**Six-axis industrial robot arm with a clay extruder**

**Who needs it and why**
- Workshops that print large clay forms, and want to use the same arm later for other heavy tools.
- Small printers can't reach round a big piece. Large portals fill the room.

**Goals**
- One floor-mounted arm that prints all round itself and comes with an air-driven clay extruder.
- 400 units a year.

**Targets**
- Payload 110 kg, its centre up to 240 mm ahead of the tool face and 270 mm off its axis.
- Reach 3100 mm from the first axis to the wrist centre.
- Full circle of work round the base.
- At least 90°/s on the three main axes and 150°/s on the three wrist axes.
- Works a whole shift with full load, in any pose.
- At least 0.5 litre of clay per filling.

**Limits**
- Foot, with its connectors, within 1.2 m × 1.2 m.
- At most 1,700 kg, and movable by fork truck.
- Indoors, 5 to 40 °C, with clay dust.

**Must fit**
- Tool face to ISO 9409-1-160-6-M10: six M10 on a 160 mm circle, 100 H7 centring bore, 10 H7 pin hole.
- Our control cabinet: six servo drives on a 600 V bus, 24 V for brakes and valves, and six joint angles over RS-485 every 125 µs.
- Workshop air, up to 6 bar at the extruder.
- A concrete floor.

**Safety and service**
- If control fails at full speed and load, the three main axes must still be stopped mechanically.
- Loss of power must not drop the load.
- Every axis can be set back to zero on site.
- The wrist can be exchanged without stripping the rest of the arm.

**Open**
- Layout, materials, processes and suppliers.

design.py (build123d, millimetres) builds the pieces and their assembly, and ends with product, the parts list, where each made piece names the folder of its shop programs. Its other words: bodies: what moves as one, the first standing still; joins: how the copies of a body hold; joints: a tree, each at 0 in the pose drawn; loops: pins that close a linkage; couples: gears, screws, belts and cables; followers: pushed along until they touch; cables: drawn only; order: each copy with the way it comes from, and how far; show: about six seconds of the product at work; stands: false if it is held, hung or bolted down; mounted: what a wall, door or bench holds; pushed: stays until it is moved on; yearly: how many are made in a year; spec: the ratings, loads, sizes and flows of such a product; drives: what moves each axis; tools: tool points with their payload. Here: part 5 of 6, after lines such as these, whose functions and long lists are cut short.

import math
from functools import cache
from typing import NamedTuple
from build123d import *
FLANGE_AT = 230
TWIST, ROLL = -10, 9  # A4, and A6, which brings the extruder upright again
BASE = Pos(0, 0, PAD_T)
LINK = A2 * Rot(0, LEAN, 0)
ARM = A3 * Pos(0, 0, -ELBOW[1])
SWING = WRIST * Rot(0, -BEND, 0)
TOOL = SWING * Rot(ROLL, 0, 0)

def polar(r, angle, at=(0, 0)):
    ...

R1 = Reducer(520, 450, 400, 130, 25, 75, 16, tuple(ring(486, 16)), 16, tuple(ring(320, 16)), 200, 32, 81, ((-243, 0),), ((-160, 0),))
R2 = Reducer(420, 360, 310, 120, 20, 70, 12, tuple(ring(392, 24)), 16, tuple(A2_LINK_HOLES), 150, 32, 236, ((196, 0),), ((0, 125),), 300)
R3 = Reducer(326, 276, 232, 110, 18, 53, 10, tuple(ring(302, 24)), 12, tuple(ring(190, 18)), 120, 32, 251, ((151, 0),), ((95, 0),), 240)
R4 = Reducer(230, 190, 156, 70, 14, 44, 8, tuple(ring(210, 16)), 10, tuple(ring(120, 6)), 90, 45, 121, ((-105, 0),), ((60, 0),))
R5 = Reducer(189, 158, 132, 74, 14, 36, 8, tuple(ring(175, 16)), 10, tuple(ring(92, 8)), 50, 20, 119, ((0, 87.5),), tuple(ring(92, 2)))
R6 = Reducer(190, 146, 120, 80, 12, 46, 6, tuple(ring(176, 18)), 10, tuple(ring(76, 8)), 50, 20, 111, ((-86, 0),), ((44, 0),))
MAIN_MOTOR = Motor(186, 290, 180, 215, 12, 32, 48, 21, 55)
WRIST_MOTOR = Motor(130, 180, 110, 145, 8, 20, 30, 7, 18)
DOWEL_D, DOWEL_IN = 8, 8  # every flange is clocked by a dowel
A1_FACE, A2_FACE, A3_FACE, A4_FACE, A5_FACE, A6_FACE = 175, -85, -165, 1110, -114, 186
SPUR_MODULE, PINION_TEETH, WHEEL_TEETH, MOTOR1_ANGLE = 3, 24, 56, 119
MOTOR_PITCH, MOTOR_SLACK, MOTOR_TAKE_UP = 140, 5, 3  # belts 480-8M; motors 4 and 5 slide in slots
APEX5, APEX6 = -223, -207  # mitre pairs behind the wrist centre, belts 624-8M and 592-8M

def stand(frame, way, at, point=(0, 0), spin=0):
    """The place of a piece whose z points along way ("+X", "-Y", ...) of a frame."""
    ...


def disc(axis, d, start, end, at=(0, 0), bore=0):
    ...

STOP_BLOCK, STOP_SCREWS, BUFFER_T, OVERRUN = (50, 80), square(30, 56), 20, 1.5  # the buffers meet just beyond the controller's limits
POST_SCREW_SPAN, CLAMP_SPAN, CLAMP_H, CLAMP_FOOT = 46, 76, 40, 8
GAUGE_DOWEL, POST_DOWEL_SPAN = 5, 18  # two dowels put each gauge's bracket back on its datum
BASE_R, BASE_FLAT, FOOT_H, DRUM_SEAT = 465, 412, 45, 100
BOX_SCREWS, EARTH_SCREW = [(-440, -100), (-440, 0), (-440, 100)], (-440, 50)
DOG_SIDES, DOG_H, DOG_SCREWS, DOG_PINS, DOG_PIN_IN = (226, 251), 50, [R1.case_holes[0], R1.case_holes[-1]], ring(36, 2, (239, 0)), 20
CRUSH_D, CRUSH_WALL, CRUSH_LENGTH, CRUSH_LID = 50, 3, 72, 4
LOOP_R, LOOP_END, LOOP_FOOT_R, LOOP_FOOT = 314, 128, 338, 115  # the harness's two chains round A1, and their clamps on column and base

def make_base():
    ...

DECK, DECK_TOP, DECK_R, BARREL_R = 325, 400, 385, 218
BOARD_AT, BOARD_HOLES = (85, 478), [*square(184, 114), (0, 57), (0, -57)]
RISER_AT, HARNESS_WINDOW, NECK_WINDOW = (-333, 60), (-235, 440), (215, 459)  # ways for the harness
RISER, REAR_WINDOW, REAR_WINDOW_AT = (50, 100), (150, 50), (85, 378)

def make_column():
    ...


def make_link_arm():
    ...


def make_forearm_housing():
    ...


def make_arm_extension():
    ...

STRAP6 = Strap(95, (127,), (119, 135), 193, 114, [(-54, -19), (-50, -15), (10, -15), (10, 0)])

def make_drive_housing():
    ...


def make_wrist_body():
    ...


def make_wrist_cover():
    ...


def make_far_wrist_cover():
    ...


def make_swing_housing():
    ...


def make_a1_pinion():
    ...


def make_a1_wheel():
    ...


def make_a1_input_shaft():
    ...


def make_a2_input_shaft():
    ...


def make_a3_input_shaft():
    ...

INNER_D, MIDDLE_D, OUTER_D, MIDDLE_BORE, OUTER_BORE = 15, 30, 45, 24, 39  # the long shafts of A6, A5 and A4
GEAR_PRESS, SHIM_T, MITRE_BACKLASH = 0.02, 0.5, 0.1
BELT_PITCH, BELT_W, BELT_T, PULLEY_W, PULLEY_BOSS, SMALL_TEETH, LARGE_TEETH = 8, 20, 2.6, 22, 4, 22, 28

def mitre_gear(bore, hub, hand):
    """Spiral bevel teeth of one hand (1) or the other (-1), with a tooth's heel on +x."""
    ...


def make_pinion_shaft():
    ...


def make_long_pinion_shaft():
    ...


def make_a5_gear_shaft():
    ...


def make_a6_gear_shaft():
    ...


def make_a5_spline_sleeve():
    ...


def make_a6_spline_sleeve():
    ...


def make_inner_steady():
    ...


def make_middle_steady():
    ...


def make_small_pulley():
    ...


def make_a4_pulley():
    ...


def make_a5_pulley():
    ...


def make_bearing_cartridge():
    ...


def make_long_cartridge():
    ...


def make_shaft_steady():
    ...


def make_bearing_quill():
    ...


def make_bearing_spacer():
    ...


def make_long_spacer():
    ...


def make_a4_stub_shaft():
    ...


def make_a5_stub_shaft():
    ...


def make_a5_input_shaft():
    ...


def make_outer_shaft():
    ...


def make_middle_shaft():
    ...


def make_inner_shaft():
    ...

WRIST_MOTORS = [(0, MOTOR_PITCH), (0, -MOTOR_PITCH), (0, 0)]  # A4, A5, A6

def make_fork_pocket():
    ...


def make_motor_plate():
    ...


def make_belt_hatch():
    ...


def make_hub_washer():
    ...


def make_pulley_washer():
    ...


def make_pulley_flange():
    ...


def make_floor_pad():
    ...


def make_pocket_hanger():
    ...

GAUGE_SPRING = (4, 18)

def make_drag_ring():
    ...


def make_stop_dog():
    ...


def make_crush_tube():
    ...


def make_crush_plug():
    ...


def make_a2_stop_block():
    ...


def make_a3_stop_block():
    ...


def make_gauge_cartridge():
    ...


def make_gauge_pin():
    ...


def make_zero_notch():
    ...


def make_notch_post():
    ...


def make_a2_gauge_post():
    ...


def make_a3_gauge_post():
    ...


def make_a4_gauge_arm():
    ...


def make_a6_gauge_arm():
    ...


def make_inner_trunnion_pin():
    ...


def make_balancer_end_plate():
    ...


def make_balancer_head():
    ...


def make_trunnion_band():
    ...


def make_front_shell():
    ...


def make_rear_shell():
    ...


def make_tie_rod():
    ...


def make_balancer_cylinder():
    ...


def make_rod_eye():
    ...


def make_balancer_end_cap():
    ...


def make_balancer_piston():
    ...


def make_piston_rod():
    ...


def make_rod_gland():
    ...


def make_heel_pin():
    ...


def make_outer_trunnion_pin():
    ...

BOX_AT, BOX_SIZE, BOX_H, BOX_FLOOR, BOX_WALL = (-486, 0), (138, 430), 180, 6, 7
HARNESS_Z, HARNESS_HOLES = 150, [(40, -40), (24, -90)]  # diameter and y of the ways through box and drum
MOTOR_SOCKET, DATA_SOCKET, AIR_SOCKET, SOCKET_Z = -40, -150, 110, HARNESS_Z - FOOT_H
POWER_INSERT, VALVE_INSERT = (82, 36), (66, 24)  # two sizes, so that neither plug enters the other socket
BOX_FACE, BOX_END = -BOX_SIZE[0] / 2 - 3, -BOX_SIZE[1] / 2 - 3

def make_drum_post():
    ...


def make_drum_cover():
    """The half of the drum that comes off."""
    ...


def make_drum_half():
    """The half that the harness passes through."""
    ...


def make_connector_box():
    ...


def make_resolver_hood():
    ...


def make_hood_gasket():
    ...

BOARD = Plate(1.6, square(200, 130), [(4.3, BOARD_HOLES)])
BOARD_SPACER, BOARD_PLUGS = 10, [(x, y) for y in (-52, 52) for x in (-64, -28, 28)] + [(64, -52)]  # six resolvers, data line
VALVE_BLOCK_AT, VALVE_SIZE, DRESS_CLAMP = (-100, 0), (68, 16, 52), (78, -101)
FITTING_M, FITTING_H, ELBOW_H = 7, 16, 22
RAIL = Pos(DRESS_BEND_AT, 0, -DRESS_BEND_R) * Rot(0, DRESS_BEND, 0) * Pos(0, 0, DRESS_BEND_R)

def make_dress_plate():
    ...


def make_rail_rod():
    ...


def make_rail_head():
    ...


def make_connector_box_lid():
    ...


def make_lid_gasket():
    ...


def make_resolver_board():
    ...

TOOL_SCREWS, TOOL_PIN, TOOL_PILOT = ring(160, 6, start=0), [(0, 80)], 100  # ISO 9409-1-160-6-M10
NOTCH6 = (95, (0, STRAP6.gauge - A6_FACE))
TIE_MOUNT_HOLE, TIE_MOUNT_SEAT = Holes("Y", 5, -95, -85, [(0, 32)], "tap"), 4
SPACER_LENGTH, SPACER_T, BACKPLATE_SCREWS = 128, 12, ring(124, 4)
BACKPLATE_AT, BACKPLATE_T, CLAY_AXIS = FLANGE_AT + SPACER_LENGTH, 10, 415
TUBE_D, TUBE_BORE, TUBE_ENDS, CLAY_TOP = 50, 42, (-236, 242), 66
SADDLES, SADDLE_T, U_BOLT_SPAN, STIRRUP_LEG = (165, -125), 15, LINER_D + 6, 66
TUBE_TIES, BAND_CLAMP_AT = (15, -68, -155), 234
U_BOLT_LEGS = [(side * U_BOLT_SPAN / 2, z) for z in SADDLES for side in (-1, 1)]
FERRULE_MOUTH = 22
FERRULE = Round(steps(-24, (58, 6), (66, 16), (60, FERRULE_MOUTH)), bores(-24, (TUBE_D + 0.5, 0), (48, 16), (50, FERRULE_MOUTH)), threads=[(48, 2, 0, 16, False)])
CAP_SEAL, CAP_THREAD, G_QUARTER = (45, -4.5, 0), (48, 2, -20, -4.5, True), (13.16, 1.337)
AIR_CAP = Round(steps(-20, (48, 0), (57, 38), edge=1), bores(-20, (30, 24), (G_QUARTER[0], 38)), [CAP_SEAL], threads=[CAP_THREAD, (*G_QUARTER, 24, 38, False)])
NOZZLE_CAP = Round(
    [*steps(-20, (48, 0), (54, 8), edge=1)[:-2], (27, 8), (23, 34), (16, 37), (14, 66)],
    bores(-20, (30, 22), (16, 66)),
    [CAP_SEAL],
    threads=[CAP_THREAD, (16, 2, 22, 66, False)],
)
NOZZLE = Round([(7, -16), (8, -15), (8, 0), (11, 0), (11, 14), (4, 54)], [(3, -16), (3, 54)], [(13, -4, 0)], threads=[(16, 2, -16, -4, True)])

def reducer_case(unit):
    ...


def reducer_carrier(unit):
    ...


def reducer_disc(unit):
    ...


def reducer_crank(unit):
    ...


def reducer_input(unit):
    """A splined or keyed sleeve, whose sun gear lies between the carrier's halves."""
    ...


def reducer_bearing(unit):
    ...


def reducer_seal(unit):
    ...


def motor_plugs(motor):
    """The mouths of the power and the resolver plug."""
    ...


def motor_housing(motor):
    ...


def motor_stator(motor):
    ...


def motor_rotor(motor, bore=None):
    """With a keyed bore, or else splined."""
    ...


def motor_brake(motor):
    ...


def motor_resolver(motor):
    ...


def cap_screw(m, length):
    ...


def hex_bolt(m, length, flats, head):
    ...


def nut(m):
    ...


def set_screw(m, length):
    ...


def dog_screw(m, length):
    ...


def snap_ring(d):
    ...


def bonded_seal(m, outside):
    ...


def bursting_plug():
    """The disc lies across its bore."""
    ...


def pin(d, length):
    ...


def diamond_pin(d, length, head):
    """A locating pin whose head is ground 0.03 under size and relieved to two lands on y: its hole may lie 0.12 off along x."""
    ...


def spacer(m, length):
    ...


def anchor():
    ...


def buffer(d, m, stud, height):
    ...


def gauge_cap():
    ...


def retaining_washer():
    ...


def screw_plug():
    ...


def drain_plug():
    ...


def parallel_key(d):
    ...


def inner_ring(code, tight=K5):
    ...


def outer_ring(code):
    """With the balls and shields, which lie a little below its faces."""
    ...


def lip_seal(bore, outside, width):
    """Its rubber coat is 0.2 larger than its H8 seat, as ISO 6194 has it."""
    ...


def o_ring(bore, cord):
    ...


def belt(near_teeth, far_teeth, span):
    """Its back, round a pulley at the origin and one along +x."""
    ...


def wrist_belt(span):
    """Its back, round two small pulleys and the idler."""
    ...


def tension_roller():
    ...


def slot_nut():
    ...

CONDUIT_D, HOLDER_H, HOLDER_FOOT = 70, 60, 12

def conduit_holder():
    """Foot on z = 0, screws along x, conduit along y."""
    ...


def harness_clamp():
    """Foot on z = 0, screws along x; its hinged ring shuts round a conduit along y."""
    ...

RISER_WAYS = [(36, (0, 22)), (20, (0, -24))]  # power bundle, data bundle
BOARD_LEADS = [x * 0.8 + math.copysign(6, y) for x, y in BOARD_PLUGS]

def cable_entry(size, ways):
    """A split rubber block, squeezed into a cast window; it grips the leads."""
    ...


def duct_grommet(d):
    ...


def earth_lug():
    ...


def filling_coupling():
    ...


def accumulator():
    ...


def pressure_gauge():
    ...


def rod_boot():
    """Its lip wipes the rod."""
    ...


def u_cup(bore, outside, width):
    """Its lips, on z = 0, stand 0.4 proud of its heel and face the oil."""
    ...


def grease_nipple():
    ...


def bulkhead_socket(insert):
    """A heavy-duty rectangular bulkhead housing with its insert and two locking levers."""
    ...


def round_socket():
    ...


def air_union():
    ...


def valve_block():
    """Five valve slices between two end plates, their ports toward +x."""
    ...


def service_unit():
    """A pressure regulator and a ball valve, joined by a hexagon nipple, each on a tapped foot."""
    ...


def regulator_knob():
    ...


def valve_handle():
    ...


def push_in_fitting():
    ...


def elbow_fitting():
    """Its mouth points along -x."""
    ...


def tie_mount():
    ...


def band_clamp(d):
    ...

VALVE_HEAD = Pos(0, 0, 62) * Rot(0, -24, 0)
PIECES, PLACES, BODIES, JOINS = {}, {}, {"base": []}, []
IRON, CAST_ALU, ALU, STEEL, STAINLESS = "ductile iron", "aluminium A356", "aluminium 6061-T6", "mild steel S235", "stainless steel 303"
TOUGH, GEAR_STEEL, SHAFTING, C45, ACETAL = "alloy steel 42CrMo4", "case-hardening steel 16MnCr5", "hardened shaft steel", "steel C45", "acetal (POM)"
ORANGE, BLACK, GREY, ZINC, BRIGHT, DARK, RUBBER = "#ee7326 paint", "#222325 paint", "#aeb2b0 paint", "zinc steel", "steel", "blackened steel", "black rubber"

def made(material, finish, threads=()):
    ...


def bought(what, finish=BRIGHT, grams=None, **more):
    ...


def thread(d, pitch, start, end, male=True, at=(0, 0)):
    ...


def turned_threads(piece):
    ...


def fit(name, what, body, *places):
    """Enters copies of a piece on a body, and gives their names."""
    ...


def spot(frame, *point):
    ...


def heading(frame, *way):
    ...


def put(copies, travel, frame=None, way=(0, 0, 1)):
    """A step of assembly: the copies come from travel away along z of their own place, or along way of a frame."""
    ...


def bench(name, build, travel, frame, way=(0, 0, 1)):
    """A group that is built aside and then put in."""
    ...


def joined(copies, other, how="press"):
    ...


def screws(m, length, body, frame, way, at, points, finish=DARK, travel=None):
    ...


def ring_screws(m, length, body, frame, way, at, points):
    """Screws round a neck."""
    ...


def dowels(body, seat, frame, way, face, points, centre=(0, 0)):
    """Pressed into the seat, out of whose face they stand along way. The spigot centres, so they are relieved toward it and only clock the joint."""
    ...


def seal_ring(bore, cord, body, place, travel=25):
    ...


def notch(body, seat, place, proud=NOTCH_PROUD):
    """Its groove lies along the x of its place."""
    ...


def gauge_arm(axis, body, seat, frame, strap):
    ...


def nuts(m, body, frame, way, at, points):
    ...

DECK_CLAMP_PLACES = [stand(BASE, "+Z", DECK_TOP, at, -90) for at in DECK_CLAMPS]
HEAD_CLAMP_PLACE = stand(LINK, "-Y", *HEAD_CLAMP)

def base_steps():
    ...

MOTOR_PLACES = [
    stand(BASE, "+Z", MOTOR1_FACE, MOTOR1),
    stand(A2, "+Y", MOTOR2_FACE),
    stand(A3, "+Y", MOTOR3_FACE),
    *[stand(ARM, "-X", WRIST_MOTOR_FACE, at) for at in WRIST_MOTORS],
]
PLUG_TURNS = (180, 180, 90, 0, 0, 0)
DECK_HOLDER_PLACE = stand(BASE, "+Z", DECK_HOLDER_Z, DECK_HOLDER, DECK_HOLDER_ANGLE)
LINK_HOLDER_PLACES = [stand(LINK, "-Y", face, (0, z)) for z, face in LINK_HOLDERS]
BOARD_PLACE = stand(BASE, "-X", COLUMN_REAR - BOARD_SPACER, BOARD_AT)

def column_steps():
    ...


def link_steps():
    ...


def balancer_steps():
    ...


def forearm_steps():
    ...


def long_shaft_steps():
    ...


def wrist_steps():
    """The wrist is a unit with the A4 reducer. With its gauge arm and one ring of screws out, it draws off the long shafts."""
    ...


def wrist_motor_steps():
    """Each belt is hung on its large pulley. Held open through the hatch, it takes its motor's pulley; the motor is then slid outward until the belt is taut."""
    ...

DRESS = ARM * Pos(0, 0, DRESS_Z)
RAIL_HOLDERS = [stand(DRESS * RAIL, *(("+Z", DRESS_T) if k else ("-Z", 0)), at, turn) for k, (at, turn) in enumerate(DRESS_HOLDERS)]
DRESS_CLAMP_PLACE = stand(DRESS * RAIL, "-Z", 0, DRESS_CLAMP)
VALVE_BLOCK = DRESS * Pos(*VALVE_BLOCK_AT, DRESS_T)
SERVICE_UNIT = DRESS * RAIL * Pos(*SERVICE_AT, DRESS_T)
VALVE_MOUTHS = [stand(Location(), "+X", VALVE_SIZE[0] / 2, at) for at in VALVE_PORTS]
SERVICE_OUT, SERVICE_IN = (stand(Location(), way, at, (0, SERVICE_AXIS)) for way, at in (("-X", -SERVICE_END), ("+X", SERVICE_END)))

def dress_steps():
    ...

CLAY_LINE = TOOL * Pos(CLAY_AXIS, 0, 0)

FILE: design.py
VALVE_PLACE = CLAY_LINE * Pos(0, 0, TUBE_ENDS[1] + FERRULE_MOUTH + 38)


def tool_steps():
    body, face = "flange", stand(TOOL, "+X", FLANGE_AT)
    top, bottom = stand(CLAY_LINE, "+Z", TUBE_ENDS[1]), stand(CLAY_LINE, "-Z", TUBE_ENDS[0])
    weldment = [  # MAG fillets
        {"put": fit("Spacer tube", made(STEEL, BLACK), body, face)},
        put(joined(fit("Spacer foot", made(STEEL, BLACK), body, face), "Spacer tube-1", "weld"), -30),
        put(joined(fit("Spacer head", made(STEEL, BLACK), body, face * Pos(0, 0, SPACER_LENGTH - SPACER_T)), "Spacer tube-1", "weld"), 30),
    ]
    piston = CLAY_LINE * Pos(0, 0, CLAY_TOP)
    mount = stand(stand(TOOL, "+X", A6_FACE), "-Y", TIE_MOUNT_HOLE.top, *TIE_MOUNT_HOLE.points)
    liner = bought("rubber sleeve 50 x 2, 15 long", RUBBER, material="rubber EPDM")
    tie = bought("cable tie 4.8 x 200", "white plastic", material="PA6", flexible=True)
    upper, lower = (put(joined(fit("Tube ferrule", made(ALU, "aluminium", turned_threads(FERRULE)), body, end), "Clay tube-1", "glue"), 40) for end in (top, bottom))
    cartridge = [
        {"put": fit("Clay tube", made("acrylic", "clear"), body, CLAY_LINE)},
        *[put(joined(fit("Tube liner", liner, body, CLAY_LINE * Pos(0, 0, z - SADDLE_T / 2)), "Clay tube-1", "glue"), math.copysign(140, z)) for z in SADDLES],
        upper,
        put(joined(fit("Band clamp", bought("T-bolt band clamp 56 to 59", "stainless steel"), body, CLAY_LINE * Pos(0, 0, BAND_CLAMP_AT)), "Tube ferrule-1", "clamp"), -490),
        lower,
        {"put": joined(fit("Cable tie", tie, body, *[CLAY_LINE * Pos(0, 0, z) for z in TUBE_TIES]), "Clay tube-1", "tie"), "in_place": "tied"},
        *bench("clay piston", [{"put": fit("Clay piston", made(ACETAL, "white plastic"), body, piston)}, seal_ring(37, 3, body, piston * Pos(0, 0, 13))], 230, piston),
        put(fit("Clay", bought("slug of red earthenware clay", "#a4492c paint", 800), body, CLAY_LINE), -350),
    ]
    for name, cap, end in (("Air cap", AIR_CAP, top), ("Nozzle cap", NOZZLE_CAP, bottom)):
        place = end * Pos(0, 0, FERRULE_MOUTH)
        cartridge += bench(name.lower(), [{"put": fit(name, made(ALU, "black anodised aluminium", turned_threads(cap)), body, place)}, seal_ring(45, 3, body, place * Pos(0, 0, -2.25))], 30, place)
    cartridge += [
        put(fit("Nozzle", made(STAINLESS, "stainless steel", turned_threads(NOZZLE)), body, bottom * Pos(0, 0, FERRULE_MOUTH + 66)), 25),
        put(fit("Air valve", bought("3/2 solenoid valve G1/4, 24 V 3 W, 10 bar", "aluminium", 220, threads=[thread(*G_QUARTER, 0, -10)]), body, VALVE_PLACE), 20),
    ]
    return [
        dowels(body, "A6 reducer carrier-1", TOOL, "+X", A6_FACE, R6.out_pins),
        put(fit("Tool flange", made(TOUGH, DARK), body, stand(TOOL, "+X", A6_FACE)), 20),
        screws(10, 40, body, TOOL, "+X", A6_FACE + 24, R6.out_holes),
        put(joined(fit("Sealing cap", bought("sealing cap 30 x 8", RUBBER, material="rubber NBR"), body, stand(TOOL, "+X", A6_FACE)), "Tool flange-1"), 60),
        notch(body, "Tool flange-1", stand(stand(TOOL, "+X", A6_FACE), "+X", *NOTCH6, 90), 1),
        *gauge_arm("A6", "swing", "Swing housing-1", SWING, STRAP6),
        put(fit("Tie mount", bought("screw-on cable tie mount 34 x 20", "black plastic", material="PA6"), body, mount), 10),
        screws(5, 12, body, mount, "+Z", TIE_MOUNT_SEAT, [(0, 0)]),
        put(joined(fit("Pin 10x20", bought("ISO2338 10x20"), body, face * Pos(*TOOL_PIN[0], -11)), "Tool flange-1"), 20),
        *bench("tool spacer", weldment, 30, face),
        *ring_screws(10, 25, body, face, "+Z", SPACER_T, TOOL_SCREWS),
        put(fit("Backplate", made(ALU, "#5d5658 paint"), body, stand(TOOL, "+X", BACKPLATE_AT)), 20),
        screws(8, 20, body, TOOL, "+X", BACKPLATE_AT + BACKPLATE_T, BACKPLATE_SCREWS),
        put(fit("Tube saddle", made(ACETAL, "white plastic"), body, *[CLAY_LINE * Pos(0, 0, z - SADDLE_T / 2) for z in SADDLES]), 20, face),
        *bench("clay cartridge", cartridge, 40, face),
        *[put(joined(fit("Tube stirrup", made("stainless steel 304", "stainless steel"), body, CLAY_LINE * Pos(0, 0, z)), f"Tube liner-{k}", "clamp"), 110, face) for k, z in enumerate(SADDLES, 1)],
        nuts(6, body, TOOL, "-X", BACKPLATE_AT, U_BOLT_LEGS),
    ]


ORDER = [*base_steps(), *column_steps(), *link_steps(), *balancer_steps(), *forearm_steps(), *long_shaft_steps(), *wrist_motor_steps(), *wrist_steps(), *dress_steps(), *tool_steps()]


# ---------------------------------------------------------------- cables and hoses
def via(body, frame, *points):
    """Stations of a cable on a body; a point of six numbers brings its own heading."""
    return [(body, Vector(spot(frame, *p[:3])), Vector(heading(frame, *p[3:])) if p[3:] else None) for p in points]


def aimed(stations):
    chords = [(b[1] - a[1]).normalized() for a, b in zip(stations, stations[1:])]
    between = [a + b for a, b in zip(chords[:1] + chords, chords + chords[-1:])]
    return [(body, place, (onward if way is None else way).normalized()) for (body, place, way), onward in zip(stations, between)]


def lane(bundle, r, angle):
    """One lead's way in a bundle, r off its middle."""
    stations, side = [], Vector(0, 0, 1)
    for body, place, way in aimed(bundle):
        side = (side - way * side.dot(way)).normalized()
        stations.append((body, place + side.rotate(Axis((0, 0, 0), way), angle) * r, way))
    return stations


def cable(d, finish, *stretches):
    stations = aimed([station for stretch in stretches for station in stretch])
    return {"d": d, "finish": finish, "through": [[body, [round(c, 1) for c in place], [round(c, 3) for c in way]] for body, place, way in stations]}


def held(body, place, side=1, height=HOLDER_H):
    return via(body, place, (0, 0, height, 0, side, 0))


def plugged(number, which):
    """The end of a motor's power (0) or resolver (1) lead."""
    mouth = motor_plugs(MAIN_MOTOR if number <= 3 else WRIST_MOTOR)[which]
    return via("column" if number <= 2 else "forearm", MOTOR_PLACES[number - 1] * Rot(0, 0, PLUG_TURNS[number - 1]), (*mouth, -1, 0, 0))


def drum_loop(side):
    """A closed link chain with a bend stop at R80, clamped to base and column. It lies round the drum's floor, turns over, and rolls as A1 turns."""
    low, high = 90, DECK - CLAMP_H

    def station(angle, z, way, r=LOOP_R):
        return *polar(r, side * angle), z, *polar(1, side * (angle + way * 90)), 0

    out = [station(LOOP_FOOT + past, DRUM_SEAT + CLAMP_H, -1, LOOP_FOOT_R) for past in (3, -3)] + [station(angle, low, -1) for angle in (75, 50, 24)]
    back = [station(angle, high, 1) for angle in (24, 60, 95, LOOP_END + 3)]
    return via("base", BASE, *out) + via("column", BASE, (*polar(LOOP_R, side * 6), (low + high) / 2, 0, 0, 1), *back)


def from_board(number):
    """From a plug of the resolver board down behind the hood and in through the rear wall."""
    (x, y), run, drop = BOARD_PLUGS[number - 1], BOARD_LEADS[number - 1], BOARD_AT[1] - REAR_WINDOW_AT[1]
    return via("column", BOARD_PLACE, (x, y, BOARD.thickness, 0, 0, 1), (x, y + 22, 36, 0, 1, 0), (run, drop, 8, 0, 0, -1), (run, drop, -32, 0, 0, -1))


def backward(stations):
    return [(body, place, -way) for body, place, way in reversed(aimed(stations))]


SOCKETS_AT, POWER_Y, DATA_Y = BOX_AT[0] + BOX_FACE, HARNESS_HOLES[0][1], HARNESS_HOLES[1][1]
POWER_RISER, DATA_RISER = (via("column", BASE * Pos(*RISER_AT), *[(*at, z, 0, 0, 1) for z in (DECK - 3, DECK + 55)]) for _, at in RISER_WAYS)
POWER_RUN = [
    *via("base", BASE, *[(x, POWER_Y, HARNESS_Z, 1, 0, 0) for x in (SOCKETS_AT, -378)], (-338, 10, 148, 0, 1, 0), *[(*polar(346, angle), 142) for angle in (160, 143, 128)]),
    *drum_loop(1),
    *via("column", BASE, (-305, 130, 275)),
    *POWER_RISER,
]
DATA_RUN = [
    *via("base", BASE, *[(x, DATA_Y, HARNESS_Z, 1, 0, 0) for x in (-440, -370)], *[(*polar(344, angle), 144) for angle in (203, 217, 232)]),
    *drum_loop(-1),
    *via("column", BASE, (-250, -192, 280), (-305, -100, 272), (-328, -20, 270)),
    *DATA_RISER,
]
TOOL_SOCKET = via("base", BASE, (BOX_AT[0], BOX_END, FOOT_H + 90, 0, 1, 0), (BOX_AT[0], -140, 140))
INNER_CONDUIT = [
    *via("column", DECK_CLAMP_PLACES[0], (0, -20, CLAMP_H, 0, 1, 0)),
    *held("column", DECK_CLAMP_PLACES[1], height=CLAMP_H),
    *via("column", BASE, (215, -96, 434), (272, -200, 442), (278, -310, 505)),
    *via("link arm", LINK, (-8, -345, -115), (25, -340, 10), (0, -310, 300), (0, -290, 700), (0, -274, 1030)),
    *held("link arm", HEAD_CLAMP_PLACE, height=CLAMP_H),
    *via("link arm", LINK, (0, -332, 1225)),
    *via("forearm", ARM, (90, -335, 130), (186, -282, 168), (206, -190, 176)),
    *held("forearm", DRESS_CLAMP_PLACE, -1, CLAMP_H),
]
OVER_FOREARM = via("forearm", ARM, (204, -40, 192), (192, 55, 194), (130, 128, 194), (0, 145, 190, -1, 0, 0))
DRESS_CONDUIT = [
    *via("column", BASE, (NECK_WINDOW[0], 185, NECK_WINDOW[1], 0, 1, 0), (NECK_WINDOW[0], 230, NECK_WINDOW[1], 0, 1, 0), (310, 335, 450, 1, 0, 0), (408, 215, 435), (398, 20, 418)),
    *held("column", DECK_HOLDER_PLACE, -1),
    *via("column", BASE, (345, -300, 415), (316, -420, 465)),
    *via("link arm", LINK, (0, -490, -150), (-4, -503, 20)),
    *held("link arm", LINK_HOLDER_PLACES[0]),
    *via("link arm", LINK, (-18, -495, 440), (-32, -468, 740)),
    *held("link arm", LINK_HOLDER_PLACES[1]),
    *via("link arm", LINK, (-12, -427, 1170), (30, -420, 1268)),
    *via("forearm", ARM, (140, -400, 137), (240, -325, 155), (280, -215, 149)),
    *via("forearm", RAIL_HOLDERS[0], *[(0, y, HOLDER_H, 0, -1, 0) for y in (0, -30)]),
]
RETURN_LOOP = [
    *via("forearm", RAIL_HOLDERS[1], (0, 30, HOLDER_H, 0, -1, 0)),
    *held("forearm", RAIL_HOLDERS[2], -1),
    *via("forearm", ARM, (924, 5, 216), (1090, -15, 178), (1155, -105, 115), (1050, -165, 75), (865, -145, 120), (680, -100, 228), (548, -5, 320), (465, 85, 290)),
    *via("forearm", RAIL_HOLDERS[3], *[(0, y, HOLDER_H, 0, 1, 0) for y in (-8, 30)]),
]
TO_WINDOW = via("column", BASE, (-262, 25, 440, 0.6, -0.8, 0), (-212, -38, 440))


def up_the_arm(place, over=OVER_FOREARM):
    return lane(TO_WINDOW + INNER_CONDUIT + over, 13, 45 * place)


def to_wrist_motor(number, which):
    z = WRIST_MOTORS[number - 4][1] + (2 * which - 1) * WRIST_MOTOR.size / 7
    y = 150 + 14 * (number - 4)
    return via("forearm", ARM, (-150, y, 165 + z / 10), (-285, y + 8, z + (160 - z) / 6)) + plugged(number, which)


def up_the_riser(number):
    return lane(POWER_RUN, 11, (0, 120, 240, 60, 180, 300)[number - 1])


POWER, SIGNAL, HOSE, CONDUIT = RUBBER, "dark grey rubber", "#4cc0e0 plastic", "black plastic"
RISER_BOW = via("column", BASE, (-335, 125, 480), (-300, 165, 520), (-268, 135, 490), (-285, 80, 450))
PAST_MOTOR = via("column", BASE, (-300, 40, 500), (-165, 7, 520, 1, 0, 0), (45, 7, 490, 1, 0, -0.1), (150, 60, 465))
UNDER_DRESS_PLATE = via("forearm", ARM, (268, -70, 172), (205, -66, 205), (150, -84, 206), (122, -100, 228))
UNDER_RAIL = aimed(via("forearm", ARM, (245, -50, 186), (340, 0, 172), (415, 35, 150), (445, 54, 136), (470, 108, 84), (450, 142, -50)))
HOSE_TIE_AT, HOSE_RUN = 50, (6, 27)
HOSE_BUNDLE = via("forearm", DRESS, (HOSE_TIE_AT, *HOSE_RUN, 1, 0, 0)) + via("forearm", DRESS * RAIL, (50, *HOSE_RUN, 1, 0, 0)) + RETURN_LOOP[:1]
VALVE_SLEEVE = aimed(RETURN_LOOP[:6] + via("forearm", ARM, (1120, -205, 135), (1215, -200, 120), (1295, -200, -46)))
CABLES = [
    cable(6, "yellow plastic", via("base", BASE, (SOCKETS_AT, POWER_Y, HARNESS_Z, 1, 0, 0), (-520, 0, 140), (EARTH_SCREW[0] - 10.7, EARTH_SCREW[1], FOOT_H + BOX_FLOOR + 22, 0, 0, -1))),  # earth
    cable(12, POWER, up_the_riser(1), via("column", BASE, (-310, 78, 520), (-265, 78, 610)), plugged(1, 0)),
    cable(12, POWER, up_the_riser(2), via("column", BASE, (-350, 95, 560), (-340, 205, 615, 0, 1, 0), (-260, 268, 650), (60, 271, 770)), plugged(2, 0)),
    cable(
        12,
        POWER,
        up_the_riser(3),
        lane(RISER_BOW, 9, 0),
        up_the_arm(0, []),
        UNDER_RAIL,
        via("forearm", ARM, (425, 142, -162), (342, 160, -235), (178, 220, -277), (55, 292, -205)),
        plugged(3, 0),
    ),
    cable(28, CONDUIT, UNDER_RAIL[:3]),  # its sleeve where it crosses the forearm, and the sleeve's end fitting
    cable(22, "brass", UNDER_RAIL[2:4]),
    *[cable(9, POWER, up_the_riser(n), lane(RISER_BOW, 9, 90 * (n - 3)), up_the_arm(2 * (n - 3)), to_wrist_motor(n, 0)) for n in (4, 5, 6)],
    cable(6, SIGNAL, from_board(1), via("column", BASE, (-365, 60, 500), (-280, 130, 610)), plugged(1, 1)),
    cable(6, SIGNAL, from_board(2), via("column", BASE, (-370, 110, 550), (-335, 205, 640, 0, 1, 0), (-260, 262, 670), (60, 271, 720)), plugged(2, 1)),
    cable(6, SIGNAL, from_board(3), up_the_arm(1), via("forearm", ARM, (-125, 200, 130), (-135, 285, -50), (-75, 309, -125)), plugged(3, 1)),
    *[cable(6, SIGNAL, from_board(n), up_the_arm(2 * n - 5), to_wrist_motor(n, 1)) for n in (4, 5, 6)],
    cable(7, SIGNAL, via("base", BASE, (SOCKETS_AT + 10, DATA_SOCKET, HARNESS_Z, 1, 0, 0)), lane(DATA_RUN, 5, 120), via("column", BASE, (-340, 78, 428)), backward(from_board(7))),
    cable(
        7,
        POWER,
        TOOL_SOCKET,
        via("base", BASE, (-435, POWER_Y, HARNESS_Z, 1, 0, 0)),
        POWER_RUN[1:],
        PAST_MOTOR + DRESS_CONDUIT,
        UNDER_DRESS_PLATE,
        via("forearm", DRESS, (84, -88, 15), (20, -64, 13, -1, 0, 0)),
        via("forearm", VALVE_BLOCK, (VALVE_SIZE[0] / 2, -45, 12, -1, 0, 0)),
    ),
    cable(50, CONDUIT, INNER_CONDUIT),
    *[cable(50, CONDUIT, drum_loop(side)) for side in (1, -1)],
    cable(CONDUIT_D, CONDUIT, DRESS_CONDUIT),
    cable(CONDUIT_D, CONDUIT, RETURN_LOOP),
    *[  # spare air lines, tied into a bundle and plugged inside the conduit
        cable(6, HOSE, via("forearm", VALVE_BLOCK * mouth, (0, 0, FITTING_H, 0, 0, 1)), lane(HOSE_BUNDLE, 11, 72 - 36 * (k // 2) if k % 2 else 108 + 36 * (k // 2)))
        for k, mouth in enumerate(VALVE_MOUTHS)
    ],
    cable(4, CONDUIT, via("forearm", DRESS, *[(HOSE_TIE_AT, *polar(16, angle, HOSE_RUN), 0, *polar(1, angle + 90)) for angle in range(0, 361, 90)])),  # their tie
    cable(
        8,
        HOSE,
        via("base", BASE, (SOCKETS_AT + 10, AIR_SOCKET, HARNESS_Z, 1, 0, 0), (-505, 20, 175, 0, -1, 0)),
        lane(DATA_RUN, 5, 0),
        via("column", BASE, (-330, 36, 440)),
        lane(PAST_MOTOR + DRESS_CONDUIT, 9, 0),
        lane(UNDER_DRESS_PLATE, 8, 90),
        via("forearm", SERVICE_UNIT, (-66, -66, 10), (-10, -78, 14, 1, 0, 0), (56, -70, 18)),
        via("forearm", SERVICE_UNIT * SERVICE_IN, (-24, 0, ELBOW_H, 1, 0, 0)),
    ),
    cable(6, HOSE, via("forearm", SERVICE_UNIT * SERVICE_OUT, (0, 0, FITTING_H, 0, 0, 1)), via("forearm", VALVE_BLOCK, (VALVE_SIZE[0] / 2, -45, 28, -1, 0, 0))),
    cable(
        10,
        HOSE,
        via("base", Pos(0, -190, 0), (2350, 0, 5, -1, 0, 0), (2130, 0, 85), (1986, 0, 281), (1840, 0, 558)),
        via("forearm", Pos(0, -190, 0), (1716, 0, 909), (1655, 0, 1234)),
        via("forearm", ARM, (1182, -195, -102), (1142, -200, 40), (1138, -190, 157)),
        via("flange", TOOL, (-143, -120, 399), (29, -70, 486), (200, -30, 510), (310, -8, 455)),
        via("flange", VALVE_PLACE * VALVE_HEAD, (-34, 0, 48, 1, 0, -0.6)),
    ),
    cable(7, "white plastic", VALVE_SLEEVE),
    cable(18, "white plastic", via("forearm", ARM, (1295, -200, -46), (1322, -196, -76))),  # the lead's plug and socket
    cable(18, CONDUIT, via("forearm", ARM, (1322, -196, -76), (1333, -194, -87))),
    cable(
        5,
        POWER,
        lane(TOOL_SOCKET, 8, 0),
        lane(DATA_RUN, 5, 240),
        via("column", BASE, (-330, 28, 440)),
        lane(PAST_MOTOR + DRESS_CONDUIT, 9, 180),
        lane(UNDER_DRESS_PLATE, 7, 270),
        via("forearm", DRESS, (104, -80, 13), (104, -40, 12), (150, -20, 12)),
        VALVE_SLEEVE,
        via("wrist", ARM, (1343, -190, -97), (1504, -150, -216), (1733, -80, -291)),
        via("flange", TOOL, (255, -80, -272), (369, -80, -135), (444, -55, 13), (474, -30, 211), (462, -8, 370)),
        via("flange", VALVE_PLACE * VALVE_HEAD, (25, 0, 60, -1, 0, 0.4)),
    ),
    # Spare leads: one is tied to the backplate, one hangs to the floor.
    cable(4, "white plastic", RETURN_LOOP[3:4], via("forearm", ARM, (1140, 95, 120), (1165, 135, -30), (1238, 60, -277))),
    cable(5, POWER, via("forearm", ARM, (1238, 60, -277)), via("wrist", ARM, (1371, 60, -425), (1524, 60, -408), (1617, 70, -214)), via("flange", TOOL, (130, 115, -60), (280, 110, 0), (BACKPLATE_AT, 58, 70, 1, 0, 0))),
    cable(4, "white plastic", RETURN_LOOP[5:6], via("forearm", ARM, (1150, -190, -60)), via("base", Pos(0, -190, 0), (1649, 0, 898), (1637, 0, 406), (1660, 0, 60), (1780, 0, 2, 1, 0, 0))),
]


# ---------------------------------------------------------------- joints and drives
X, Y, Z = (1, 0, 0), (0, 1, 0), (0, 0, 1)
SPUR_RATIO, BELT_RATIO, EFFICIENCY = WHEEL_TEETH / PINION_TEETH, LARGE_TEETH / SMALL_TEETH, 0.8


def hinge(name, on, moves, frame, way, *limits):
    return {"name": name, "type": "hinge", "on": on, "moves": moves, "at": list(frame.position), "axis": heading(frame, *way), **({"range": limits} if limits else {})}


def spindle(body, on, frame, way):
    return hinge(body, on, body, frame, way)


def geared(axis, follower, ratio):
    return {"follows": follower, "drive": axis, "ratio": ratio, "between": [f"{axis} reducer input-1", f"{axis} reducer carrier-1"], "unit": True}


def drive(axis, size, number, ratio, speed, **more):
    unit = WRIST_MOTOR if size == "Wrist" else MAIN_MOTOR
    rated, peak = (round(torque * ratio * EFFICIENCY, -1) for torque in (unit.rated, unit.peak))
    rotor = next(copy for copy in BODIES[f"{axis} rotor"] if "motor rotor" in copy)
    return {"joint": axis, "by": [f"{size} motor stator-{number}", rotor], "rated": rated, "peak": peak, "speed": speed, "brake": True, **more}


def move(seconds, *angles):
    return {"move": {f"A{k + 1}": angle for k, angle in enumerate(angles)}, "seconds": seconds}


# One layer of the print: the nozzle stays upright and goes round a circle 320 across.
OUTWARD = [(3.4, -1.9, 2.2, 8.7, 0, -8.1), (5.1, -6.7, 7.5, 12.9, -0.5, -12), (3.8, -12, 12.9, 9.8, -0.6, -9.2), (0, -14.3, 15.2, 0.3, -0.9, -0.4)]
HOMEWARD = [(-3.8, -12, 12.9, -8.6, -1.8, 7.9), (-5.1, -6.7, 7.5, -11.5, -2.1, 10.6), (-3.4, -1.9, 2.2, -8.1, -1.1, 7.5)]
HOME, LIFTED, RELOAD = (0, 0, 0, 0, 0, 0), (0, -2, -6, 0, 8, 0), (60, -40, -10, 90 - TWIST, 125, -90 - ROLL)
LAYER = [*OUTWARD, *HOMEWARD, HOME]


if __name__ == "__main__":
    assembly = Compound(
        children=[
            *(PLACES["Floor pad"] * make_floor_pad()),  # Floor pad
            *(PLACES["Anchor"] * anchor()),  # Anchor
            *(PLACES["Pin 20x60"] * pin(20, 60)),  # Pin 20x60
            PLACES["A1 reducer case"][0] * reducer_case(R1),  # A1 reducer case-1
            *(PLACES["A1 reducer bearing"] * reducer_bearing(R1)),  # A1 reducer bearing
            PLACES["A1 reducer seal"][0] * reducer_seal(R1),  # A1 reducer seal-1
            PLACES["A1 reducer carrier"][0] * reducer_carrier(R1),  # A1 reducer carrier-1
            *(PLACES["A1 reducer disc"] * reducer_disc(R1)),  # A1 reducer disc
            *(PLACES["A1 reducer crank"] * reducer_crank(R1)),  # A1 reducer crank
            PLACES["A1 reducer input"][0] * reducer_input(R1),  # A1 reducer input-1
            PLACES["A1 input shaft"][0] * make_a1_input_shaft(),  # A1 input shaft-1
            *(PLACES["Key 10x8x24"] * parallel_key(32)),  # Key 10x8x24
            PLACES["A1 wheel"][0] * make_a1_wheel(),  # A1 wheel-1
            *(PLACES["Diamond pin 8x16"] * diamond_pin(DOWEL_D, 2 * DOWEL_IN, DOWEL_IN)),  # Diamond pin 8x16
            PLACES["Column"][0] * make_column(),  # Column-1
            *(PLACES["Screw M16x80"] * cap_screw(16, 80)),  # Screw M16x80
            PLACES["Base"][0] * make_base(),  # Base-1
            *(PLACES["Drum post"] * make_drum_post()),  # Drum post
            *(PLACES["Screw M8x25"] * cap_screw(8, 25)),  # Screw M8x25
            *(PLACES["Screw M16x55"] * cap_screw(16, 55)),  # Screw M16x55
            *(PLACES["Washer M24"] * disc("Z", 44, 0, 4, bore=25)),  # Washer M24
            *(PLACES["Bolt M24x70"] * hex_bolt(24, 70, 36, 15)),  # Bolt M24x70
            PLACES["Drum half"][0] * make_drum_half(),  # Drum half-1
            *(PLACES["Screw M6x12"] * cap_screw(6, 12)),  # Screw M6x12
            PLACES["Drum cover"][0] * make_drum_cover(),  # Drum cover-1
            PLACES["Connector box"][0] * make_connector_box(),  # Connector box-1
            *(PLACES["Screw M8x20"] * cap_screw(8, 20)),  # Screw M8x20
            PLACES["Earth lug"][0] * earth_lug(),  # Earth lug-1
            PLACES["Duct grommet 40"][0] * duct_grommet(40),  # Duct grommet 40-1
            PLACES["Duct grommet 24"][0] * duct_grommet(24),  # Duct grommet 24-1
            PLACES["Power socket"][0] * bulkhead_socket(POWER_INSERT),  # Power socket-1
            PLACES["Valve socket"][0] * bulkhead_socket(VALVE_INSERT),  # Valve socket-1
            *(PLACES["Screw M5x12"] * cap_screw(5, 12)),  # Screw M5x12
            PLACES["Data socket"][0] * round_socket(),  # Data socket-1
            PLACES["Air union"][0] * air_union(),  # Air union-1
            PLACES["Lid gasket"][0] * make_lid_gasket(),  # Lid gasket-1
            PLACES["Connector box lid"][0] * make_connector_box_lid(),  # Connector box lid-1
            *(PLACES["Screw M6x16"] * cap_screw(6, 16)),  # Screw M6x16
            *(PLACES["Main motor housing"] * motor_housing(MAIN_MOTOR)),  # Main motor housing
            *(PLACES["Main motor stator"] * motor_stator(MAIN_MOTOR)),  # Main motor stator
            PLACES["Main motor rotor"][0] * motor_rotor(MAIN_MOTOR, MAIN_MOTOR.bore),  # Main motor rotor-1
            *(PLACES["Main motor rotor splined"] * motor_rotor(MAIN_MOTOR)),  # Main motor rotor splined
            *(PLACES["Main motor brake"] * motor_brake(MAIN_MOTOR)),  # Main motor brake
            *(PLACES["Main motor resolver"] * motor_resolver(MAIN_MOTOR)),  # Main motor resolver
            PLACES["Shoulder motor housing"][0] * motor_housing(MAIN_MOTOR),  # Shoulder motor housing-1
            PLACES["Shoulder motor stator"][0] * motor_stator(MAIN_MOTOR),  # Shoulder motor stator-1
            PLACES["Shoulder motor rotor splined"][0] * motor_rotor(MAIN_MOTOR),  # Shoulder motor rotor splined-1
            PLACES["Shoulder motor brake"][0] * motor_brake(MAIN_MOTOR),  # Shoulder motor brake-1
            PLACES["Shoulder motor resolver"][0] * motor_resolver(MAIN_MOTOR),  # Shoulder motor resolver-1
            *(PLACES["Screw M12x35"] * cap_screw(12, 35)),  # Screw M12x35
            PLACES["A1 pinion"][0] * make_a1_pinion(),  # A1 pinion-1
            PLACES["Riser grommet"][0] * cable_entry(RISER, RISER_WAYS),  # Riser grommet-1
            PLACES["Window grommet"][0] * cable_entry(REAR_WINDOW, [(7, (x, 0)) for x in BOARD_LEADS]),  # Window grommet-1
            *(PLACES["Screw plug"] * screw_plug()),  # Screw plug
            *(PLACES["Drain plug"] * drain_plug()),  # Drain plug
            *(PLACES["Gauge cartridge"] * make_gauge_cartridge()),  # Gauge cartridge
            *(PLACES["Gauge pin"] * make_gauge_pin()),  # Gauge pin
            *(PLACES["Gauge spring"] * disc("Z", 6, *GAUGE_SPRING, bore=5)),  # Gauge spring
            *(PLACES["Gauge clip"] * retaining_washer()),  # Gauge clip
            *(PLACES["Gauge cap"] * gauge_cap()),  # Gauge cap
            *(PLACES["Zero notch"] * make_zero_notch()),  # Zero notch
            PLACES["Notch post"][0] * make_notch_post(),  # Notch post-1
            PLACES["A2 gauge post"][0] * make_a2_gauge_post(),  # A2 gauge post-1
            PLACES["A3 gauge post"][0] * make_a3_gauge_post(),  # A3 gauge post-1
            PLACES["A4 gauge arm"][0] * make_a4_gauge_arm(),  # A4 gauge arm-1
            PLACES["A6 gauge arm"][0] * make_a6_gauge_arm(),  # A6 gauge arm-1
            *(PLACES["Screw M5x30"] * cap_screw(5, 30)),  # Screw M5x30
            *(PLACES["Spacer M4x10"] * spacer(4, 10)),  # Spacer M4x10
            PLACES["Resolver board"][0] * make_resolver_board(),  # Resolver board-1
            *(PLACES["Screw M4x8"] * cap_screw(4, 8)),  # Screw M4x8
            PLACES["Hood gasket"][0] * make_hood_gasket(),  # Hood gasket-1
            PLACES["Resolver hood"][0] * make_resolver_hood(),  # Resolver hood-1
            *(PLACES["Conduit holder"] * conduit_holder()),  # Conduit holder
            PLACES["A2 reducer case"][0] * reducer_case(R2),  # A2 reducer case-1
            *(PLACES["A2 reducer bearing"] * reducer_bearing(R2)),  # A2 reducer bearing
            PLACES["A2 reducer seal"][0] * reducer_seal(R2),  # A2 reducer seal-1
            PLACES["A2 reducer carrier"][0] * reducer_carrier(R2),  # A2 reducer carrier-1
            *(PLACES["A2 reducer disc"] * reducer_disc(R2)),  # A2 reducer disc
            *(PLACES["A2 reducer crank"] * reducer_crank(R2)),  # A2 reducer crank
            PLACES["A2 reducer input"][0] * reducer_input(R2),  # A2 reducer input-1
            *(PLACES["Screw M12x70"] * cap_screw(12, 70)),  # Screw M12x70
            *(PLACES["A2 stop block"] * make_a2_stop_block()),  # A2 stop block
            *(PLACES["Stop buffer"] * buffer(50, 10, 12, BUFFER_T)),  # Stop buffer
            *(PLACES["A1 buffer"] * buffer(CRUSH_D, 10, 12, BUFFER_T)),  # A1 buffer
            *(PLACES["Crush tube"] * make_crush_tube()),  # Crush tube
            *(PLACES["Crush plug"] * make_crush_plug()),  # Crush plug
            *(PLACES["Set screw M10x25"] * set_screw(10, 25)),  # Set screw M10x25
            *(PLACES["Pin 16x40"] * pin(16, 2 * DOG_PIN_IN)),  # Pin 16x40

            *(PLACES["Pin 5x16"] * pin(GAUGE_DOWEL, 2 * DOWEL_IN)),  # Pin 5x16
            *(PLACES["Diamond pin 5x16"] * diamond_pin(GAUGE_DOWEL, 2 * DOWEL_IN, DOWEL_IN)),  # Diamond pin 5x16
            PLACES["Drag ring"][0] * make_drag_ring(),  # Drag ring-1
            PLACES["Stop dog"][0] * make_stop_dog(),  # Stop dog-1
            *(PLACES["Screw M16x130"] * cap_screw(16, 130)),  # Screw M16x130
            *(PLACES["Screw M12x130"] * cap_screw(12, 130)),  # Screw M12x130
            *(PLACES["Screw M12x90"] * cap_screw(12, 90)),  # Screw M12x90
            *(PLACES["Pin 16x30"] * pin(16, 30)),  # Pin 16x30
            *(PLACES["Harness clamp"] * harness_clamp()),  # Harness clamp
            PLACES["Link arm"][0] * make_link_arm(),  # Link arm-1
            *(PLACES["Painted screw M16x65"] * cap_screw(16, 65)),  # Painted screw M16x65
            PLACES["A2 input shaft"][0] * make_a2_input_shaft(),  # A2 input shaft-1
            PLACES["Piston rod"][0] * make_piston_rod(),  # Piston rod-1
            PLACES["O-ring 20x3"][0] * o_ring(20, 3),  # O-ring 20x3-1
            PLACES["Nut M24"][0] * nut(24),  # Nut M24-1
            PLACES["Lock pin"][0] * pin(4, 40),  # Lock pin-1
            PLACES["Bursting disc"][0] * bursting_plug(),  # Bursting disc-1
            *(PLACES["Bonded seal M18"] * bonded_seal(18, 26)),  # Bonded seal M18
            *(PLACES["Bonded seal M12"] * bonded_seal(12, 18)),  # Bonded seal M12
            *(PLACES["Keeper screw"] * dog_screw(10, 25)),  # Keeper screw
            PLACES["Balancer piston"][0] * make_balancer_piston(),  # Balancer piston-1
            PLACES["Piston seal"][0] * u_cup(53, 63, 7),  # Piston seal-1
            PLACES["Rod gland"][0] * make_rod_gland(),  # Rod gland-1
            PLACES["Rod seal"][0] * u_cup(32, 40, 6),  # Rod seal-1
            PLACES["O-ring 49x2"][0] * o_ring(49, 2),  # O-ring 49x2-1
            PLACES["Balancer head"][0] * make_balancer_head(),  # Balancer head-1
            PLACES["Balancer cylinder"][0] * make_balancer_cylinder(),  # Balancer cylinder-1
            *(PLACES["O-ring 67x2"] * o_ring(67, 2)),  # O-ring 67x2
            *(PLACES["Accumulator"] * accumulator()),  # Accumulator
            PLACES["Pressure gauge"][0] * pressure_gauge(),  # Pressure gauge-1
            PLACES["Filling coupling"][0] * filling_coupling(),  # Filling coupling-1
            PLACES["Rod boot"][0] * rod_boot(),  # Rod boot-1
            PLACES["Rod eye"][0] * make_rod_eye(),  # Rod eye-1
            PLACES["Grease nipple"][0] * grease_nipple(),  # Grease nipple-1
            PLACES["Front shell"][0] * make_front_shell(),  # Front shell-1
            PLACES["Trunnion band"][0] * make_trunnion_band(),  # Trunnion band-1
            PLACES["Rear shell"][0] * make_rear_shell(),  # Rear shell-1
            *(PLACES["Tie rod"] * make_tie_rod()),  # Tie rod
            PLACES["Balancer end plate"][0] * make_balancer_end_plate(),  # Balancer end plate-1
            *(PLACES["Nut M12"] * nut(12)),  # Nut M12
            PLACES["Balancer end cap"][0] * make_balancer_end_cap(),  # Balancer end cap-1
            *(PLACES["Screw M8x16"] * cap_screw(8, 16)),  # Screw M8x16
            PLACES["Outer trunnion pin"][0] * make_outer_trunnion_pin(),  # Outer trunnion pin-1
            PLACES["Inner trunnion pin"][0] * make_inner_trunnion_pin(),  # Inner trunnion pin-1
            PLACES["Heel pin"][0] * make_heel_pin(),  # Heel pin-1
            *(PLACES["Pocket hanger"] * make_pocket_hanger()),  # Pocket hanger
            *(PLACES["Fork pocket"] * make_fork_pocket()),  # Fork pocket
            *(PLACES["Screw M16x35"] * cap_screw(16, 35)),  # Screw M16x35
            PLACES["Shaft steady"][0] * make_shaft_steady(),  # Shaft steady-1
            PLACES["Forearm housing"][0] * make_forearm_housing(),  # Forearm housing-1
            PLACES["A3 shaft seal"][0] * lip_seal(40, 52, 7),  # A3 shaft seal-1
            PLACES["A3 reducer case"][0] * reducer_case(R3),  # A3 reducer case-1
            *(PLACES["A3 reducer bearing"] * reducer_bearing(R3)),  # A3 reducer bearing
            PLACES["A3 reducer seal"][0] * reducer_seal(R3),  # A3 reducer seal-1
            PLACES["A3 reducer carrier"][0] * reducer_carrier(R3),  # A3 reducer carrier-1
            *(PLACES["A3 reducer disc"] * reducer_disc(R3)),  # A3 reducer disc
            *(PLACES["A3 reducer crank"] * reducer_crank(R3)),  # A3 reducer crank
            PLACES["A3 reducer input"][0] * reducer_input(R3),  # A3 reducer input-1
            *(PLACES["Painted screw M10x55"] * cap_screw(10, 55)),  # Painted screw M10x55
            *(PLACES["A3 stop block"] * make_a3_stop_block()),  # A3 stop block
            PLACES["Arm extension"][0] * make_arm_extension(),  # Arm extension-1
            *(PLACES["Screw M10x35"] * cap_screw(10, 35)),  # Screw M10x35
            PLACES["Drive housing"][0] * make_drive_housing(),  # Drive housing-1
            *(PLACES["Screw M10x40"] * cap_screw(10, 40)),  # Screw M10x40
            *(PLACES["Painted screw M12x55"] * cap_screw(12, 55)),  # Painted screw M12x55
            PLACES["A3 input shaft"][0] * make_a3_input_shaft(),  # A3 input shaft-1
            PLACES["Inner shaft"][0] * make_inner_shaft(),  # Inner shaft-1
            *(PLACES["Key 5x5x18"] * parallel_key(INNER_D)),  # Key 5x5x18
            *(PLACES["Key 6x6x18"] * parallel_key(20)),  # Key 6x6x18
            *(PLACES["A6 mitre gear"] * mitre_gear(INNER_D, 34, -1)),  # A6 mitre gear
            PLACES["A6 gear shaft"][0] * make_a6_gear_shaft(),  # A6 gear shaft-1
            PLACES["A5 gear shaft"][0] * make_a5_gear_shaft(),  # A5 gear shaft-1
            PLACES["A6 spline sleeve"][0] * make_a6_spline_sleeve(),  # A6 spline sleeve-1
            PLACES["Pin 4x20"][0] * pin(4, 20),  # Pin 4x20-1
            PLACES["A5 spline sleeve"][0] * make_a5_spline_sleeve(),  # A5 spline sleeve-1
            *(PLACES["Inner steady"] * make_inner_steady()),  # Inner steady
            *(PLACES["Middle steady"] * make_middle_steady()),  # Middle steady
            *(PLACES["O-ring 21.5x1.5"] * o_ring(21.5, 1.5)),  # O-ring 21.5x1.5
            *(PLACES["O-ring 36.5x1.5"] * o_ring(36.5, 1.5)),  # O-ring 36.5x1.5
            *(PLACES["Snap ring 15"] * snap_ring(INNER_D)),  # Snap ring 15
            *(PLACES["Snap ring 30"] * snap_ring(MIDDLE_D)),  # Snap ring 30
            *(PLACES["Snap ring 45"] * snap_ring(OUTER_D)),  # Snap ring 45
            PLACES["Bearing 61907 inner ring"][0] * inner_ring("61907"),  # Bearing 61907 inner ring-1
            PLACES["Bearing 61907 outer ring"][0] * outer_ring("61907"),  # Bearing 61907 outer ring-1
            PLACES["Shim 15x21"][0] * disc("Z", 21, 0, SHIM_T, bore=15.1),  # Shim 15x21-1
            PLACES["Middle shaft"][0] * make_middle_shaft(),  # Middle shaft-1
            PLACES["Bearing 6006 inner ring"][0] * inner_ring("6006"),  # Bearing 6006 inner ring-1
            PLACES["Bearing 6006 outer ring"][0] * outer_ring("6006"),  # Bearing 6006 outer ring-1
            PLACES["Bearing 6302 inner ring"][0] * inner_ring("6302"),  # Bearing 6302 inner ring-1
            PLACES["Bearing 6302 outer ring"][0] * outer_ring("6302"),  # Bearing 6302 outer ring-1
            *(PLACES["Bearing 61706 inner ring"] * inner_ring("61706", 0)),  # Bearing 61706 inner ring
            *(PLACES["Bearing 61706 outer ring"] * outer_ring("61706")),  # Bearing 61706 outer ring
            *(PLACES["Bearing 61702 inner ring"] * inner_ring("61702", 0)),  # Bearing 61702 inner ring
            *(PLACES["Bearing 61702 outer ring"] * outer_ring("61702")),  # Bearing 61702 outer ring
            *(PLACES["Bearing 61909 inner ring"] * inner_ring("61909")),  # Bearing 61909 inner ring
            *(PLACES["Bearing 61909 outer ring"] * outer_ring("61909")),  # Bearing 61909 outer ring
            PLACES["Bearing SL045007 inner ring"][0] * inner_ring("SL045007", 0),  # Bearing SL045007 inner ring-1
            PLACES["Bearing SL045007 outer ring"][0] * outer_ring("SL045007"),  # Bearing SL045007 outer ring-1
            *(PLACES["Bearing GE30 inner ring"] * inner_ring("GE30")),  # Bearing GE30 inner ring
            *(PLACES["Bearing GE30 outer ring"] * outer_ring("GE30")),  # Bearing GE30 outer ring
            *(PLACES["Key 6x4x18"] * parallel_key(30)),  # Key 6x4x18
            PLACES["A5 mitre gear"][0] * mitre_gear(MIDDLE_D, 44, -1),  # A5 mitre gear-1
            PLACES["Shim 30x42"][0] * disc("Z", 42, 0, SHIM_T, bore=30.1),  # Shim 30x42-1
            PLACES["Bearing quill"][0] * make_bearing_quill(),  # Bearing quill-1
            PLACES["Shaft seal 15x24"][0] * lip_seal(15, 24, 7),  # Shaft seal 15x24-1
            PLACES["Shaft seal 35x47"][0] * lip_seal(35, 47, 7),  # Shaft seal 35x47-1
            *(PLACES["Shaft seal 30x42"] * lip_seal(30, 42, 7)),  # Shaft seal 30x42
            PLACES["Swing housing"][0] * make_swing_housing(),  # Swing housing-1
            *(PLACES["Mitre pinion"] * mitre_gear(INNER_D, 34, 1)),  # Mitre pinion
            *(PLACES["Pinion shaft"] * make_pinion_shaft()),  # Pinion shaft
            PLACES["Long pinion shaft"][0] * make_long_pinion_shaft(),  # Long pinion shaft-1
            PLACES["Long cartridge"][0] * make_long_cartridge(),  # Long cartridge-1
            PLACES["Long spacer"][0] * make_long_spacer(),  # Long spacer-1
            *(PLACES["Shim 25x35"] * disc("Z", 35, 0, SHIM_T, bore=25.1)),  # Shim 25x35
            *(PLACES["Bearing cartridge"] * make_bearing_cartridge()),  # Bearing cartridge
            *(PLACES["Bearing spacer"] * make_bearing_spacer()),  # Bearing spacer
            *(PLACES["Bearing 6005 inner ring"] * inner_ring("6005")),  # Bearing 6005 inner ring
            *(PLACES["Bearing 6005 outer ring"] * outer_ring("6005")),  # Bearing 6005 outer ring
            *(PLACES["Screw M5x25"] * cap_screw(5, 25)),  # Screw M5x25
            PLACES["A6 reducer case"][0] * reducer_case(R6),  # A6 reducer case-1
            *(PLACES["A6 reducer bearing"] * reducer_bearing(R6)),  # A6 reducer bearing
            PLACES["A6 reducer seal"][0] * reducer_seal(R6),  # A6 reducer seal-1
            PLACES["A6 reducer carrier"][0] * reducer_carrier(R6),  # A6 reducer carrier-1
            *(PLACES["A6 reducer disc"] * reducer_disc(R6)),  # A6 reducer disc
            *(PLACES["A6 reducer crank"] * reducer_crank(R6)),  # A6 reducer crank
            PLACES["A6 reducer input"][0] * reducer_input(R6),  # A6 reducer input-1
            *(PLACES["Screw M6x45"] * cap_screw(6, 45)),  # Screw M6x45
            PLACES["A5 reducer case"][0] * reducer_case(R5),  # A5 reducer case-1
            *(PLACES["A5 reducer bearing"] * reducer_bearing(R5)),  # A5 reducer bearing
            PLACES["A5 reducer seal"][0] * reducer_seal(R5),  # A5 reducer seal-1
            PLACES["A5 reducer carrier"][0] * reducer_carrier(R5),  # A5 reducer carrier-1
            *(PLACES["A5 reducer disc"] * reducer_disc(R5)),  # A5 reducer disc
            *(PLACES["A5 reducer crank"] * reducer_crank(R5)),  # A5 reducer crank
            PLACES["A5 reducer input"][0] * reducer_input(R5),  # A5 reducer input-1
            *(PLACES["Screw M6x30"] * cap_screw(6, 30)),  # Screw M6x30
            PLACES["A5 input shaft"][0] * make_a5_input_shaft(),  # A5 input shaft-1
            PLACES["Wrist body"][0] * make_wrist_body(),  # Wrist body-1
            *(PLACES["Wrist buffer"] * buffer(25, 6, 8, 8)),  # Wrist buffer
            *(PLACES["Pin 8x28"] * pin(8, 28)),  # Pin 8x28
            *(PLACES["Diamond pin 8x28"] * diamond_pin(8, 28, DOWEL_IN)),  # Diamond pin 8x28
            *(PLACES["Screw M10x25"] * cap_screw(10, 25)),  # Screw M10x25
            PLACES["Bearing 61820 inner ring"][0] * inner_ring("61820"),  # Bearing 61820 inner ring-1
            PLACES["Bearing 61820 outer ring"][0] * outer_ring("61820"),  # Bearing 61820 outer ring-1
            *(PLACES["Small pulley"] * make_small_pulley()),  # Small pulley
            *(PLACES["Pulley flange"] * make_pulley_flange()),  # Pulley flange
            PLACES["Belt 624"][0] * wrist_belt(-APEX5),  # Belt 624-1
            PLACES["Belt 592"][0] * wrist_belt(-APEX6),  # Belt 592-1
            *(PLACES["Pulley washer"] * make_pulley_washer()),  # Pulley washer
            *(PLACES["Tension roller"] * tension_roller()),  # Tension roller
            *(PLACES["Screw M6x35"] * cap_screw(6, 35)),  # Screw M6x35
            PLACES["A4 reducer case"][0] * reducer_case(R4),  # A4 reducer case-1
            *(PLACES["A4 reducer bearing"] * reducer_bearing(R4)),  # A4 reducer bearing
            PLACES["A4 reducer seal"][0] * reducer_seal(R4),  # A4 reducer seal-1
            PLACES["A4 reducer carrier"][0] * reducer_carrier(R4),  # A4 reducer carrier-1
            *(PLACES["A4 reducer disc"] * reducer_disc(R4)),  # A4 reducer disc
            *(PLACES["A4 reducer crank"] * reducer_crank(R4)),  # A4 reducer crank
            PLACES["A4 reducer input"][0] * reducer_input(R4),  # A4 reducer input-1
            *(PLACES["Screw M10x90"] * cap_screw(10, 90)),  # Screw M10x90
            PLACES["Outer shaft"][0] * make_outer_shaft(),  # Outer shaft-1
            *(PLACES["Screw M8x45"] * cap_screw(8, 45)),  # Screw M8x45
            PLACES["Wrist cover"][0] * make_wrist_cover(),  # Wrist cover-1
            PLACES["Far wrist cover"][0] * make_far_wrist_cover(),  # Far wrist cover-1
            *(PLACES["Painted screw M6x35"] * cap_screw(6, 35)),  # Painted screw M6x35
            *(PLACES["Screw M6x25"] * cap_screw(6, 25)),  # Screw M6x25
            *(PLACES["Painted screw M6x25"] * cap_screw(6, 25)),  # Painted screw M6x25
            *(PLACES["Painted screw M6x20"] * cap_screw(6, 20)),  # Painted screw M6x20
            PLACES["Motor plate"][0] * make_motor_plate(),  # Motor plate-1
            *(PLACES["Slot nut"] * slot_nut()),  # Slot nut
            *(PLACES["Wrist motor housing"] * motor_housing(WRIST_MOTOR)),  # Wrist motor housing
            *(PLACES["Wrist motor stator"] * motor_stator(WRIST_MOTOR)),  # Wrist motor stator
            *(PLACES["Wrist motor rotor"] * motor_rotor(WRIST_MOTOR, WRIST_MOTOR.bore)),  # Wrist motor rotor
            PLACES["Wrist motor rotor bore 15"][0] * motor_rotor(WRIST_MOTOR, INNER_D),  # Wrist motor rotor bore 15-1
            *(PLACES["Wrist motor brake"] * motor_brake(WRIST_MOTOR)),  # Wrist motor brake
            *(PLACES["Wrist motor resolver"] * motor_resolver(WRIST_MOTOR)),  # Wrist motor resolver
            *(PLACES["Screw M8x30"] * cap_screw(8, 30)),  # Screw M8x30
            PLACES["A4 stub shaft"][0] * make_a4_stub_shaft(),  # A4 stub shaft-1
            *(PLACES["Hub washer"] * make_hub_washer()),  # Hub washer
            *(PLACES["Belt 480"] * belt(LARGE_TEETH, SMALL_TEETH, MOTOR_PITCH)),  # Belt 480
            PLACES["A5 stub shaft"][0] * make_a5_stub_shaft(),  # A5 stub shaft-1
            PLACES["A4 pulley"][0] * make_a4_pulley(),  # A4 pulley-1
            *(PLACES["Set screw M4x6"] * set_screw(4, 6)),  # Set screw M4x6
            PLACES["Bearing 61906 inner ring"][0] * inner_ring("61906"),  # Bearing 61906 inner ring-1
            PLACES["Bearing 61906 outer ring"][0] * outer_ring("61906"),  # Bearing 61906 outer ring-1
            PLACES["A5 pulley"][0] * make_a5_pulley(),  # A5 pulley-1
            *(PLACES["Screw M8x35"] * cap_screw(8, 35)),  # Screw M8x35
            PLACES["Belt hatch"][0] * make_belt_hatch(),  # Belt hatch-1
            PLACES["Dress plate"][0] * make_dress_plate(),  # Dress plate-1
            PLACES["Valve block"][0] * valve_block(),  # Valve block-1
            PLACES["Service unit"][0] * service_unit(),  # Service unit-1
            PLACES["Regulator knob"][0] * regulator_knob(),  # Regulator knob-1
            PLACES["Valve handle"][0] * valve_handle(),  # Valve handle-1
            *(PLACES["Push-in fitting"] * push_in_fitting()),  # Push-in fitting
            PLACES["Elbow fitting"][0] * elbow_fitting(),  # Elbow fitting-1
            *(PLACES["Rail rod"] * make_rail_rod()),  # Rail rod
            PLACES["Rail head"][0] * make_rail_head(),  # Rail head-1
            PLACES["Tie mount"][0] * tie_mount(),  # Tie mount-1
            PLACES["Band clamp"][0] * band_clamp(58),  # Band clamp-1
